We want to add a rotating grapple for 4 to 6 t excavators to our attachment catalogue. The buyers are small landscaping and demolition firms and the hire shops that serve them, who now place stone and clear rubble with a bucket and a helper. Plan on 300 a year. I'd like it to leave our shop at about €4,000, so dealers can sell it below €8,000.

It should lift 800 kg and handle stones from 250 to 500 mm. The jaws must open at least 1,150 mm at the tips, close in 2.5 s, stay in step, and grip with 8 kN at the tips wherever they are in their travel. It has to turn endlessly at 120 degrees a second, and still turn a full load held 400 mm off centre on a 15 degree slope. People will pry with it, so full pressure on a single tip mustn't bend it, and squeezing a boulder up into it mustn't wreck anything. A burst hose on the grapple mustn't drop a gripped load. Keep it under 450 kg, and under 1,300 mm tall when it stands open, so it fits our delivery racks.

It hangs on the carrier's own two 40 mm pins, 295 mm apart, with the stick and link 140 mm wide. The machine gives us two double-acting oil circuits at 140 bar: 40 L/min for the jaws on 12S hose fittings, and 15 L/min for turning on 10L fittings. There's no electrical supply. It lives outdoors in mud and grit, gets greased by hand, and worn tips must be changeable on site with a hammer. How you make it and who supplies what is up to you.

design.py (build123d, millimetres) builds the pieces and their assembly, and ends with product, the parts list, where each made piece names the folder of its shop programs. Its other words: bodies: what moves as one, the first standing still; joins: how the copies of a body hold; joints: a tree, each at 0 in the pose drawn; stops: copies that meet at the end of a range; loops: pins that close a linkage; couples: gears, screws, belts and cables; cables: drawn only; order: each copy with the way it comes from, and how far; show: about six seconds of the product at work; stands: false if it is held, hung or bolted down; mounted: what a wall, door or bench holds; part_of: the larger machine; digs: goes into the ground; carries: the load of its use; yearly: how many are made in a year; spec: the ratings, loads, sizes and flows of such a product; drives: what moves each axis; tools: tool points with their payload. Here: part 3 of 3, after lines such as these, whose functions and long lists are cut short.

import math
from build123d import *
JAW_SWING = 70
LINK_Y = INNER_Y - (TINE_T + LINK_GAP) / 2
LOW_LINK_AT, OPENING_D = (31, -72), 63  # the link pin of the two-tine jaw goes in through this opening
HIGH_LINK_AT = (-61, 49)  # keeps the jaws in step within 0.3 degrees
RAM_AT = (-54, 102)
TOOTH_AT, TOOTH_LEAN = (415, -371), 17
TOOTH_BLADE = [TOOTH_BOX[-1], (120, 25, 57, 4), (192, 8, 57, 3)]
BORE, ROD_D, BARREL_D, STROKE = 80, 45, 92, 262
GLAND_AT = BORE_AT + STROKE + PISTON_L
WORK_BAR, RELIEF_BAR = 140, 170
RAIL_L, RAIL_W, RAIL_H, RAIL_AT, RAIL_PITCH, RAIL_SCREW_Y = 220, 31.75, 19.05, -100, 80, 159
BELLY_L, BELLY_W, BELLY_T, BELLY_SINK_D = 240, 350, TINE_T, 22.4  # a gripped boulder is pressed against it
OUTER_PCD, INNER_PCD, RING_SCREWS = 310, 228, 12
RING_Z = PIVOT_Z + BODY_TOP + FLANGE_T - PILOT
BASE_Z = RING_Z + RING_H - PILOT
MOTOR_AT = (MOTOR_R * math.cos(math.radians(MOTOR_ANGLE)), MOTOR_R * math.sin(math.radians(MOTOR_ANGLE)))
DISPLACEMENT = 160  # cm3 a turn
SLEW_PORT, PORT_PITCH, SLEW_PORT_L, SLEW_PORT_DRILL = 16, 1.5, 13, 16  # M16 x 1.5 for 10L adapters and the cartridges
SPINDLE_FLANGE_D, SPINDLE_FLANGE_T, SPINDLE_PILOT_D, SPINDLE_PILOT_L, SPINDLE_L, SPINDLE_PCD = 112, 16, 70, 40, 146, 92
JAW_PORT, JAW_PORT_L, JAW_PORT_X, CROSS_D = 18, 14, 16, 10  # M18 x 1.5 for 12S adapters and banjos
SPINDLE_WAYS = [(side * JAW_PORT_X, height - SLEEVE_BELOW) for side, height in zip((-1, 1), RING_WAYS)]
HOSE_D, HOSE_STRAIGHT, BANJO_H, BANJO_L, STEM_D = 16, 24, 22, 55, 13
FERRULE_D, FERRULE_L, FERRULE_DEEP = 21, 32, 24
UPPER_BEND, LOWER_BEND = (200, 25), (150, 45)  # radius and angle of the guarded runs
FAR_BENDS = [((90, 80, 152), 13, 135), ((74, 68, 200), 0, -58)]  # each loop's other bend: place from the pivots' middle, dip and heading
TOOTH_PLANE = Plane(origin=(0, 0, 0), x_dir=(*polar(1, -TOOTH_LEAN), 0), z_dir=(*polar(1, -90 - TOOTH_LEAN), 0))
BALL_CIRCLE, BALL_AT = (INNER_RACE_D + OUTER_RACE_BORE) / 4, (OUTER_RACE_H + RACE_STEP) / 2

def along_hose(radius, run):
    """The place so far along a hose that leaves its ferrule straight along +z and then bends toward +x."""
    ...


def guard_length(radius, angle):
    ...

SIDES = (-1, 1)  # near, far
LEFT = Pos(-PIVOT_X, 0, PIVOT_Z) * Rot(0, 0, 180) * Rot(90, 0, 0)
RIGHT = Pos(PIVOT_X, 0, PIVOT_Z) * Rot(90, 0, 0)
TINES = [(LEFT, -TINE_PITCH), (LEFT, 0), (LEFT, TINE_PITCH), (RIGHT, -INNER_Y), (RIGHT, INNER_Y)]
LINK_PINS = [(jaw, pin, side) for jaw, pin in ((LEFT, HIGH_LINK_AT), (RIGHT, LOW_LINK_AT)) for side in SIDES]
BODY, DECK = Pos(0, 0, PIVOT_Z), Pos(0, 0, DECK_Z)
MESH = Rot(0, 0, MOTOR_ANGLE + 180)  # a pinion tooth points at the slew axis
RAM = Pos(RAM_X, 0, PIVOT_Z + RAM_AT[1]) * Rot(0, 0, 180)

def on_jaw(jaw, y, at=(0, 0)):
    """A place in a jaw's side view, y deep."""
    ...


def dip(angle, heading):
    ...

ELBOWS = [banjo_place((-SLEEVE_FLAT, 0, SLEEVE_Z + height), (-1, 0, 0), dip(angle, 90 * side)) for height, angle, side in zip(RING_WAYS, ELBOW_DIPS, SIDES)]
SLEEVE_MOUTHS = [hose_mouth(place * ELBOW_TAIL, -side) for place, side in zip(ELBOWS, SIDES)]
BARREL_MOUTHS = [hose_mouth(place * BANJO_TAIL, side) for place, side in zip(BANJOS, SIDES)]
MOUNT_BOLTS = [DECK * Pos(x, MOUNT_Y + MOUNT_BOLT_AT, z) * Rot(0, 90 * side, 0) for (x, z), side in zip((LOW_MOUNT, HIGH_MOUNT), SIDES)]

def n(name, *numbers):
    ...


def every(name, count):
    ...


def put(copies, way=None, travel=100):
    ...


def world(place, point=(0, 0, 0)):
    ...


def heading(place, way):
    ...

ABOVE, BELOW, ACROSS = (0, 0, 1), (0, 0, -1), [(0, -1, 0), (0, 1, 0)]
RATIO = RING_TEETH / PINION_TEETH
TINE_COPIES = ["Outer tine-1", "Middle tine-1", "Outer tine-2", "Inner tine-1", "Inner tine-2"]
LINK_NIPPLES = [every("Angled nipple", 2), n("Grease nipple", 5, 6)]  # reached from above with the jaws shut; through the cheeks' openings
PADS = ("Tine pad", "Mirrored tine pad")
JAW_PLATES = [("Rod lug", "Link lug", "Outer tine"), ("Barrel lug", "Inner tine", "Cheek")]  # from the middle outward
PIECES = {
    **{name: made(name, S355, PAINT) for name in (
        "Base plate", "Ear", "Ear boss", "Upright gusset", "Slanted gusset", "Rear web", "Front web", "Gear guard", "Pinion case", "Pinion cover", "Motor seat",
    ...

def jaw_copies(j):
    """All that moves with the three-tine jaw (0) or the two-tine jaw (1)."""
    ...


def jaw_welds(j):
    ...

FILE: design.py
# All welds are MAG fillets; all jaw parts are preheated and welded with a wire of 500 MPa yield. The ears' fillets stop short of the counterbores beside them.
# The plates are welded round the cross tubes with an 8 leg, the outer tines and the middle tine from both sides.
# Each adapter is welded all round: to the tine with a 12 leg, and to both pads with a 7 leg over their bevels.
# Screws without a lock nut or wedge washers are set with threadlocker; M12 screws are grade 10.9.
WELDS = [
    *[(copy, "Base plate-1") for copy in ("Ear-1", "Ear-2", "Rear web-1", "Front web-1", "Gear guard-1", "Pinion case-1")], ("Pinion case-1", "Gear guard-1"),
    *[(copy, f"Ear-{s}") for s in (1, 2) for copy in (*n("Ear boss", 2 * s - 1, 2 * s), f"Upright gusset-{s}", f"Slanted gusset-{s}", "Rear web-1", "Front web-1")],
    *[(f"{name}-{s}", "Base plate-1") for name in ("Upright gusset", "Slanted gusset") for s in (1, 2)],
    *[(copy, f"Side plate-{s}") for s in (1, 2) for copy in ("Body flange-1", "Shoulder plate-1", "Shoulder plate-2", f"Guard rail-{s}", *n("Body boss", s, s + 2))],
    *jaw_welds(0), *jaw_welds(1),
    *[(f"{name}-{k}", tine) for k, tine in enumerate(TINE_COPIES, 1) for name in ("Tooth adapter", *PADS)],
    *[(f"{name}-{k}", f"Tooth adapter-{k}") for k in range(1, 6) for name in PADS],
]
PRESSED = [
    *[(copy, f"Body boss-{k}") for k in (1, 2, 3, 4) for copy in (f"Pivot bush-{k}", *n("Dust seal", 2 * k - 1, 2 * k))],
    *[(f"Link bush-{k}", f"Timing link-{2 - k % 2}") for k in (1, 2, 3, 4)],
    *[(f"Tooth pin-{k}", f"Tooth adapter-{k}") for k in range(1, 6)],  # slit pins that spring to 13.5, drawn shut
    ("Dowel-1", "Base plate-1"), ("Dowel-2", "Body flange-1"), ("Drag pin-1", "Swivel sleeve-1"), ("Bearing inner ring-1", "Pinion-1"),  # dowels are m6 in H7
    *[(seal, "Swivel sleeve-1") for seal in every("Swivel seal", 3) + every("Swivel wiper", 2)],  # they lie squeezed in their grooves
    *[(f"Link seal-{k}", f"Link bush-{(k + 1) // 2}") for k in range(1, 9)],  # stretched over the bushes' ends
]
SNAPPED = [
    ("Circlip-1", "Swivel spindle-1"),
    ("Upper hose guard-1", "Elbow hose end-1"), ("Lower hose guard-1", "Banjo hose end-2"),  # the guards are wound on the hoses and bend with them
]


def tine_group(k):
    """A tine with its two pads and its adapter."""
    jaw = TINES[k - 1][0]
    return {"group": f"tine {k}", "steps": [put(TINE_COPIES[k - 1]), put(f"Tooth adapter-{k}", heading(jaw, (0.1, -1, 0)), 70),
                                            *[put(f"{name}-{k}", heading(jaw, way), 30) for name, way in zip(PADS, (ABOVE, BELOW))]]}


def jaw_group(j):
    """Plates are threaded onto the cross tube from the middle outward and welded as they come."""
    steps = [put(f"Cross tube-{j + 1}")] + [put("@tine 2", ACROSS[0], 280)] * (j == 0)
    for s, way in enumerate(ACROSS):
        lug, inner, outer = (f"{name}-{s + 1}" for name in JAW_PLATES[j])
        k = 2 * j + s + 1
        steps += [put(lug, way, 200), put(f"Lug boss-{k}", way, 60), put(f"Pivot hub-{k}", way, 120), put(f"@tine {4 + s}" if j else inner, way, 170),
                  put(outer if j else f"@tine {1 + 2 * s}", way, 70), put(f"Pivot collar-{k}", way, 50)]
    return {"group": f"jaw {j + 1}", "steps": steps}


def link_pin_steps(k):
    """The pin, its keeper slid sideways into the slot, the keeper's screws and the nipple."""
    jaw, (x, y), side = LINK_PINS[k - 1]
    way = ACROSS[side > 0]
    return [put(f"Link pin-{k}", way, 200), put(f"Keeper plate-{k}", heading(jaw, Vector(y, -x).normalized()), 90),
            *[put(n(name, 2 * k - 1, 2 * k), way, 30) for name in ("Link screw washer", "Link pin screw")], put(sum(LINK_NIPPLES, [])[k - 1], way, 10)]


ORDER = [
    {"group": "bracket", "steps": [
        put("Base plate-1"), put(every("Ear", 2), ABOVE, 40), put(["Rear web-1", "Front web-1"], ABOVE, 320),
        *[step for s, way in enumerate(ACROSS, 1) for step in (put(n("Ear boss", 2 * s - 1, 2 * s), way, 50), put([f"Upright gusset-{s}", f"Slanted gusset-{s}"], way, 150))],
        put("Gear guard-1", BELOW, 50), put("Pinion case-1", BELOW, 50),
        put("Dowel-1", BELOW, 60), put(n("Grease nipple", 9, 10), ABOVE, 30), put("Access plug-1", ABOVE, 30)]},
    {"group": "motor", "steps": [put(["Slew motor-1", "Motor shaft-1"]), put("Key-1", heading(MESH, (1, 0, 0)), 70)]},
    {"group": "pinion", "steps": [put("Pinion-1"), put(["Bearing inner ring-1", "Bearing outer ring-1"], ABOVE, 50)]},
    {"group": "valve", "steps": [put("Valve block-1"), put("Relief cartridge-1", ABOVE, 40), put("Relief cartridge-2", BELOW, 40), put(every("Slew adapter", 2), (1, 0, 0), 20),
                                 put(every("Port seal", 2), (-1, 0, 0), 10)]},
    {"group": "sleeve", "steps": [
        put("Swivel sleeve-1"), put("Swivel seal-2", ABOVE, 55), put("Swivel seal-1", BELOW, 20), put("Swivel seal-3", ABOVE, 20), put("Swivel wiper-1", BELOW, 10), put("Swivel wiper-2", ABOVE, 10),
        put("Drag pin-1", ACROSS[0], 20), put(every("Elbow hose end", 2), (-1, 0, 0), 20), put("Upper hose guard-1", heading(SLEEVE_MOUTHS[0], ABOVE), 60)]},
    {"group": "rotator", "steps": [
        put("@bracket"), put("Motor seat-1", ABOVE, 40), put("@motor", ABOVE, 90),
        put("@pinion", BELOW, 100), put("End washer-1", BELOW, 50), put("Pinion screw washer-1", BELOW, 50), put("Pinion screw-1", BELOW, 70),
        # The pinion's bearing has now centred the motor in the play of its pilots; only then is it screwed down.
        put("Motor nut-1", ACROSS[1], 25), put("Motor nut-2", ACROSS[0], 25), put(every("Wedge washer", 2), BELOW, 70), put(every("Motor screw", 2), BELOW, 120),
        put(every("Cover spacer", 4), BELOW, 50), put("Pinion cover-1", BELOW, 20), put(every("Cover screw", 4), BELOW, 60),
        put("@valve", (1, 0, 0), 60), put(every("Valve screw", 4), (1, 0, 0), 70),
        put("Swivel spindle-1", ABOVE, 480), put(every("Spindle screw", 4), ABOVE, 40), put(every("Jaw adapter", 2), ABOVE, 20)]},
    *[tine_group(k) for k in range(1, 6)], jaw_group(0), jaw_group(1),
    *[{"group": f"link {s}", "steps": [put(f"Timing link-{s}"), put(n("Link bush", s, s + 2), ACROSS[0], 35),
                                       *[put(n("Link seal", 2 * s - 1 + end, 2 * s + 3 + end), way, 10) for end, way in enumerate(ACROSS)]]} for s in (1, 2)],
    {"group": "cylinder", "steps": [
        put(["Cylinder barrel-1", "Cylinder rod-1"]), put(n("Port seal", 3, 4), ACROSS[1], 10), put("Holding valve-1", ACROSS[1], 20), put(every("Holding valve screw", 4), ACROSS[1], 50),
        put("Banjo hose end-1", ACROSS[1], 20), put("Banjo hose end-2", ACROSS[0], 20), put("Lower hose guard-1", heading(BARREL_MOUTHS[1], ABOVE), 60),
        put("Grease nipple-7", (-1, 0, 0), 10), put("Grease nipple-8", (1, 0, 0), 10)]},
    {"group": "linkage", "steps": [
        put("@jaw 2"), put("@cylinder", ABOVE, 120), put("Cylinder pin-2", ACROSS[0], 330), put("@jaw 1", (-1, 0, 0), 200),
        put("Cylinder pin-1", ACROSS[0], 330), put(every("Cylinder pin bolt", 4), BELOW, 70), put(every("Cylinder pin nut", 4), ABOVE, 20),
        put(["@link 1", "@link 2"], (0.4, 0, -1), 200), *[step for k in (1, 2, 3, 4) for step in link_pin_steps(k)]]},
    {"group": "ring", "steps": [put(["Outer race-1", "Inner race-1"]), put("Lower ring seal-1", BELOW, 10), put("Upper ring seal-1", ABOVE, 10)]},  # comes sealed from its maker
    put("Body flange-1"), put(every("Side plate", 2), BELOW, 30), put("Shoulder plate-1", (-1, 0, -0.5), 250), put("Shoulder plate-2", (1, 0, -0.5), 250), put(every("Guard rail", 2), BELOW, 60),
    *[put(n("Body boss", s, s + 2), ACROSS[2 - s], 30) for s in (1, 2)],
    *[step for s, way in enumerate(ACROSS, 1) for step in (put(n("Pivot bush", s, s + 2), way, 70), put(n("Dust seal", 2 * s, 2 * s + 4), way, 10),
                                                           put(n("Dust seal", 2 * s - 1, 2 * s + 3), ACROSS[2 - s], 10), put([f"Badge-{s}", f"Warning plate-{s}"], way, 10),
                                                           *[put(n(name, s, s + 2), way, 10) for name in ("Shim", "Thrust washer")])],  # stuck in their seats with grease
    put("Dowel-2", ABOVE, 20), put("@ring", ABOVE, 30), put(every("Outer race screw", RING_SCREWS), ABOVE, 60),
    put("@rotator", ABOVE, 150), put(every("Inner race screw", RING_SCREWS), ABOVE, 350),
    put("@sleeve", BELOW, 420), put("Support washer-1", BELOW, 20), put("Circlip-1", BELOW, 15),
    put("@linkage", BELOW, 320), put(every("Pivot pin", 2), ACROSS[0], 500),
    put(every("Pivot bolt", 4), BELOW, 90), put(every("Pivot nut", 4), ABOVE, 20), put(n("Grease nipple", 1, 3), ACROSS[0], 25), put(n("Grease nipple", 2, 4), ACROSS[1], 25),
    put("Belly guard-1", BELOW, 40), put(every("Belly screw", 6), BELOW, 40),
    # Teeth go on from the near side to the far, each pin from the near side, so that the anvil has only a bare nose behind it.
    *[step for k, (jaw, _) in enumerate(TINES, 1) for step in (put(f"Tooth-{k}", heading(jaw * TOOTH_PLANE.location, ABOVE), 70), put(f"Tooth pin-{k}", ACROSS[0], 75))],
    *[step for k, place in enumerate(MOUNT_BOLTS, 1) for step in (put(f"Mount bolt-{k}", heading(place, ABOVE), 95), put(f"Mount nut-{k}", heading(place, BELOW), 25))],
]


def hose_run(body, place, way, bend=None):
    """Points of a hose from inside its ferrule to the end of its straight, or of its guard; way -1 runs into the ferrule."""
    places = [place * Pos(0, 0, run) for run in (4 - FERRULE_DEEP, HOSE_STRAIGHT)] + ([place * along_hose(bend[0], guard_length(*bend))] if bend else [])
    return [[body, world(at), heading(at, (0, 0, way))] for at in places[::way]]


def far_bend(body, at, *way):
    return [body, world(BODY, at), [round(v, 3) for v in dip(*way)]]


RAM_AREA, SLEW_TORQUE = math.pi * BORE ** 2 / 4, DISPLACEMENT / (20 * math.pi) * 0.85 * RATIO * 0.95  # mm2; N m at the ring for each bar
PAYLOAD = 800  # kg, what a carrier of this class lifts
TIP = (0, 0, TOOTH_BLADE[-1][0])
TIP_R, GRIP = 660, 8000  # mm from the pivot; N at the tips, wide open or shut
BOULDER = 43000  # N with which the jaws press a 500 boulder against the belly guard

product = {
    "name": "Hydraulic rotating grapple, five tines, for a 4 to 6 t excavator",
    "yearly": 300,
    "part_of": "excavator", "stands": False, "mounted": every("Ear boss", 4), "digs": every("Tooth", 5) + every("Tooth adapter", 5),  # the carrier's two pins hold it
    "pieces": PIECES,
    "bodies": {
        "bracket": ["Base plate-1"],
        "pinion": ["Motor shaft-1", "Key-1", "Pinion-1", "Bearing inner ring-1", "End washer-1", "Pinion screw washer-1", "Pinion screw-1"],
        "body": ["Body flange-1", "Outer race-1", "Lower ring seal-1", "Dowel-2", "Belly guard-1", "Swivel sleeve-1", "Drag pin-1", "Upper hose guard-1", *every("Elbow hose end", 2),
                 *[copy for name, count in (("Side plate", 2), ("Shoulder plate", 2), ("Guard rail", 2), ("Badge", 2), ("Warning plate", 2), ("Belly screw", 6), ("Body boss", 4), ("Pivot bush", 4),
                                            ("Dust seal", 8), ("Shim", 4), ("Thrust washer", 4), ("Outer race screw", RING_SCREWS), ("Swivel seal", 3), ("Swivel wiper", 2)) for copy in every(name, count)]],
        "three-tine jaw": jaw_copies(0),
        "two-tine jaw": jaw_copies(1),
        "barrel": ["Cylinder barrel-1", "Holding valve-1", *every("Holding valve screw", 4), *every("Banjo hose end", 2), "Lower hose guard-1", "Grease nipple-8", *n("Port seal", 3, 4)],
        "rod": ["Cylinder rod-1", "Grease nipple-7"],
        "near link": ["Timing link-1", *n("Link bush", 1, 3), *n("Link seal", 1, 2, 5, 6)],
        "far link": ["Timing link-2", *n("Link bush", 2, 4), *n("Link seal", 3, 4, 7, 8)],
    },
    "joins": [*[[a, b, "weld"] for a, b in WELDS], *[[a, b, "press"] for a, b in PRESSED], *[[f"{name}-{s}", f"Side plate-{s}", "glue"] for name in ("Badge", "Warning plate") for s in (1, 2)],
              *[[a, b, "snap"] for a, b in SNAPPED]],
    "joints": [
        {"name": "slew", "type": "hinge", "on": "bracket", "moves": "body", "at": [0, 0, RING_Z + BALL_AT], "axis": [0, 0, 1]},
        {"name": "slew motor", "type": "hinge", "on": "bracket", "moves": "pinion", "at": [*MOTOR_AT, BASE_Z], "axis": [0, 0, 1]},
        {"name": "three-tine jaw", "type": "hinge", "on": "body", "moves": "three-tine jaw", "at": world(LEFT), "axis": [0, -1, 0], "range": [0, JAW_SWING]},
        {"name": "two-tine jaw", "type": "hinge", "on": "body", "moves": "two-tine jaw", "at": world(RIGHT), "axis": [0, 1, 0], "range": [0, JAW_SWING]},
        {"name": "cylinder base", "type": "hinge", "on": "two-tine jaw", "moves": "barrel", "at": world(RAM), "axis": [0, 1, 0]},
        {"name": "cylinder", "type": "slide", "on": "barrel", "moves": "rod", "at": world(RAM, (GLAND_AT, 0, 0)), "axis": [-1, 0, 0], "range": [0, STROKE]},
        *[{"name": name, "type": "hinge", "on": "two-tine jaw", "moves": name, "at": world(on_jaw(RIGHT, s * LINK_Y, LOW_LINK_AT)), "axis": [0, 1, 0]}
          for s, name in zip(SIDES, ("near link", "far link"))],
    ],
    "loops": [{"between": ["rod", "three-tine jaw"], "at": world(LEFT, (*RAM_AT, 0)), "axis": [0, 1, 0]},
              *[{"between": [name, "three-tine jaw"], "at": world(on_jaw(LEFT, s * LINK_Y, HIGH_LINK_AT)), "axis": [0, 1, 0]} for s, name in zip(SIDES, ("near link", "far link"))]],
    "couples": [{"follows": "slew motor", "drive": "slew", "ratio": -RATIO, "between": ["Pinion-1", "Outer race-1"]}],
    "stops": [{"joint": "cylinder", "at": end, "between": ["Cylinder rod-1", "Cylinder barrel-1"]} for end in (0, STROKE)],

    "drives": [  # trapped oil holds both up to their peaks: relief cartridges on the motor, a counterbalance valve on the cylinder
        {"joint": "slew", "by": ["Slew motor-1", "Motor shaft-1"], "rated": round(SLEW_TORQUE * WORK_BAR), "peak": round(SLEW_TORQUE * RELIEF_BAR), "speed": 120},
        {"joint": "cylinder", "by": ["Cylinder barrel-1", "Cylinder rod-1"], "rated": round(RAM_AREA * WORK_BAR / 10), "peak": round(RAM_AREA * RELIEF_BAR / 10), "speed": 130}],  # closing; it opens with two thirds of the force
    "tools": [{"on": f"Tooth-{k}", "at": world(on_jaw(*TINES[k - 1], TOOTH_AT) * TOOTH_PLANE.location, TIP), "payload_kg": PAYLOAD / 2} for k in (2, 4)],
    # Supply: two double-acting oil circuits of the excavator, whose hoses end on the adapters; their port reliefs are set to 140 bar. There are no electrics.
    #   Slew, 15 L/min at 140 bar: slew adapters -> valve block (cross-port reliefs, 170 bar) -> motor.
    #   Close, 40 L/min at 140 bar: jaw adapter 1 -> spindle -> lower ring way -> hose 1 -> holding valve's check -> feed pipe -> piston side.
    #   Open, 40 L/min at 140 bar: jaw adapter 2 -> spindle -> upper ring way -> hose 2 -> gland chamber -> rod side, and the holding valve's pilot.
    #   Overload or heat: at 170 bar on the piston side the holding valve relieves into the close line, and the jaws give way.
    #   Stop: the cab valves centre and trap the oil; the lock lever cuts their pilot supply.
    "cables": [
        {"d": HOSE_D, "finish": "black rubber", "through": [
            *hose_run("body", SLEEVE_MOUTHS[0], 1, UPPER_BEND), far_bend("barrel", *FAR_BENDS[0]), *hose_run("barrel", BARREL_MOUTHS[0], -1)]},
        {"d": HOSE_D, "finish": "black rubber", "through": [
            *hose_run("body", SLEEVE_MOUTHS[1], 1), far_bend("body", *FAR_BENDS[1]), *hose_run("barrel", BARREL_MOUTHS[1], -1, LOWER_BEND)]},
    ],
    "order": ORDER,
    "show": [{"move": {"slew": 90}, "seconds": 1.2}, {"move": {"cylinder": STROKE}, "seconds": 1.8}, {"move": {"slew": -90}, "seconds": 1.5},
             {"move": {"cylinder": 0}, "seconds": 1.5}, {"move": {"slew": 0}, "seconds": 1}],
    "carries": [{"on": every("Tooth", 5), "newtons": PAYLOAD * 10}],
    "spec": {
        "grams": 360000,
        "size": [1505, None, 1210],
        "mates": [["Swivel spindle-1", f"M{JAW_PORT}x{PORT_PITCH}"], ["Valve block-1", f"M{SLEW_PORT}x{PORT_PITCH}"]],
        "work": [{"drive": "cylinder", "by": "fluid", "out": "two-tine jaw", "travel": JAW_SWING, "newtons": GRIP * TIP_R, "rated": round(RAM_AREA * WORK_BAR / 10)}],
        "loads": [{"joint": "slew", "newton_metres": round(SLEW_TORQUE * WORK_BAR)}, *[{"in": copy, "bar": RELIEF_BAR} for copy in ("Swivel sleeve-1", "Swivel spindle-1", "Valve block-1")],
                  {"on": "Belly guard-1", "newtons": BOULDER, "way": ABOVE, "at": world(BODY, (0, 0, RAIL_AT - BELLY_T))}],
        "flows": [{"of": "oil", "bar": RELIEF_BAR, "bore": 8, "in": world(DECK, (x, 0, SPINDLE_FLANGE_T - JAW_PORT_L - 6)), "out": world(elbow, (0, 0, -JAW_PORT_L - 1))}
                  for (x, _), elbow in zip(SPINDLE_WAYS, ELBOWS)],
    },
}
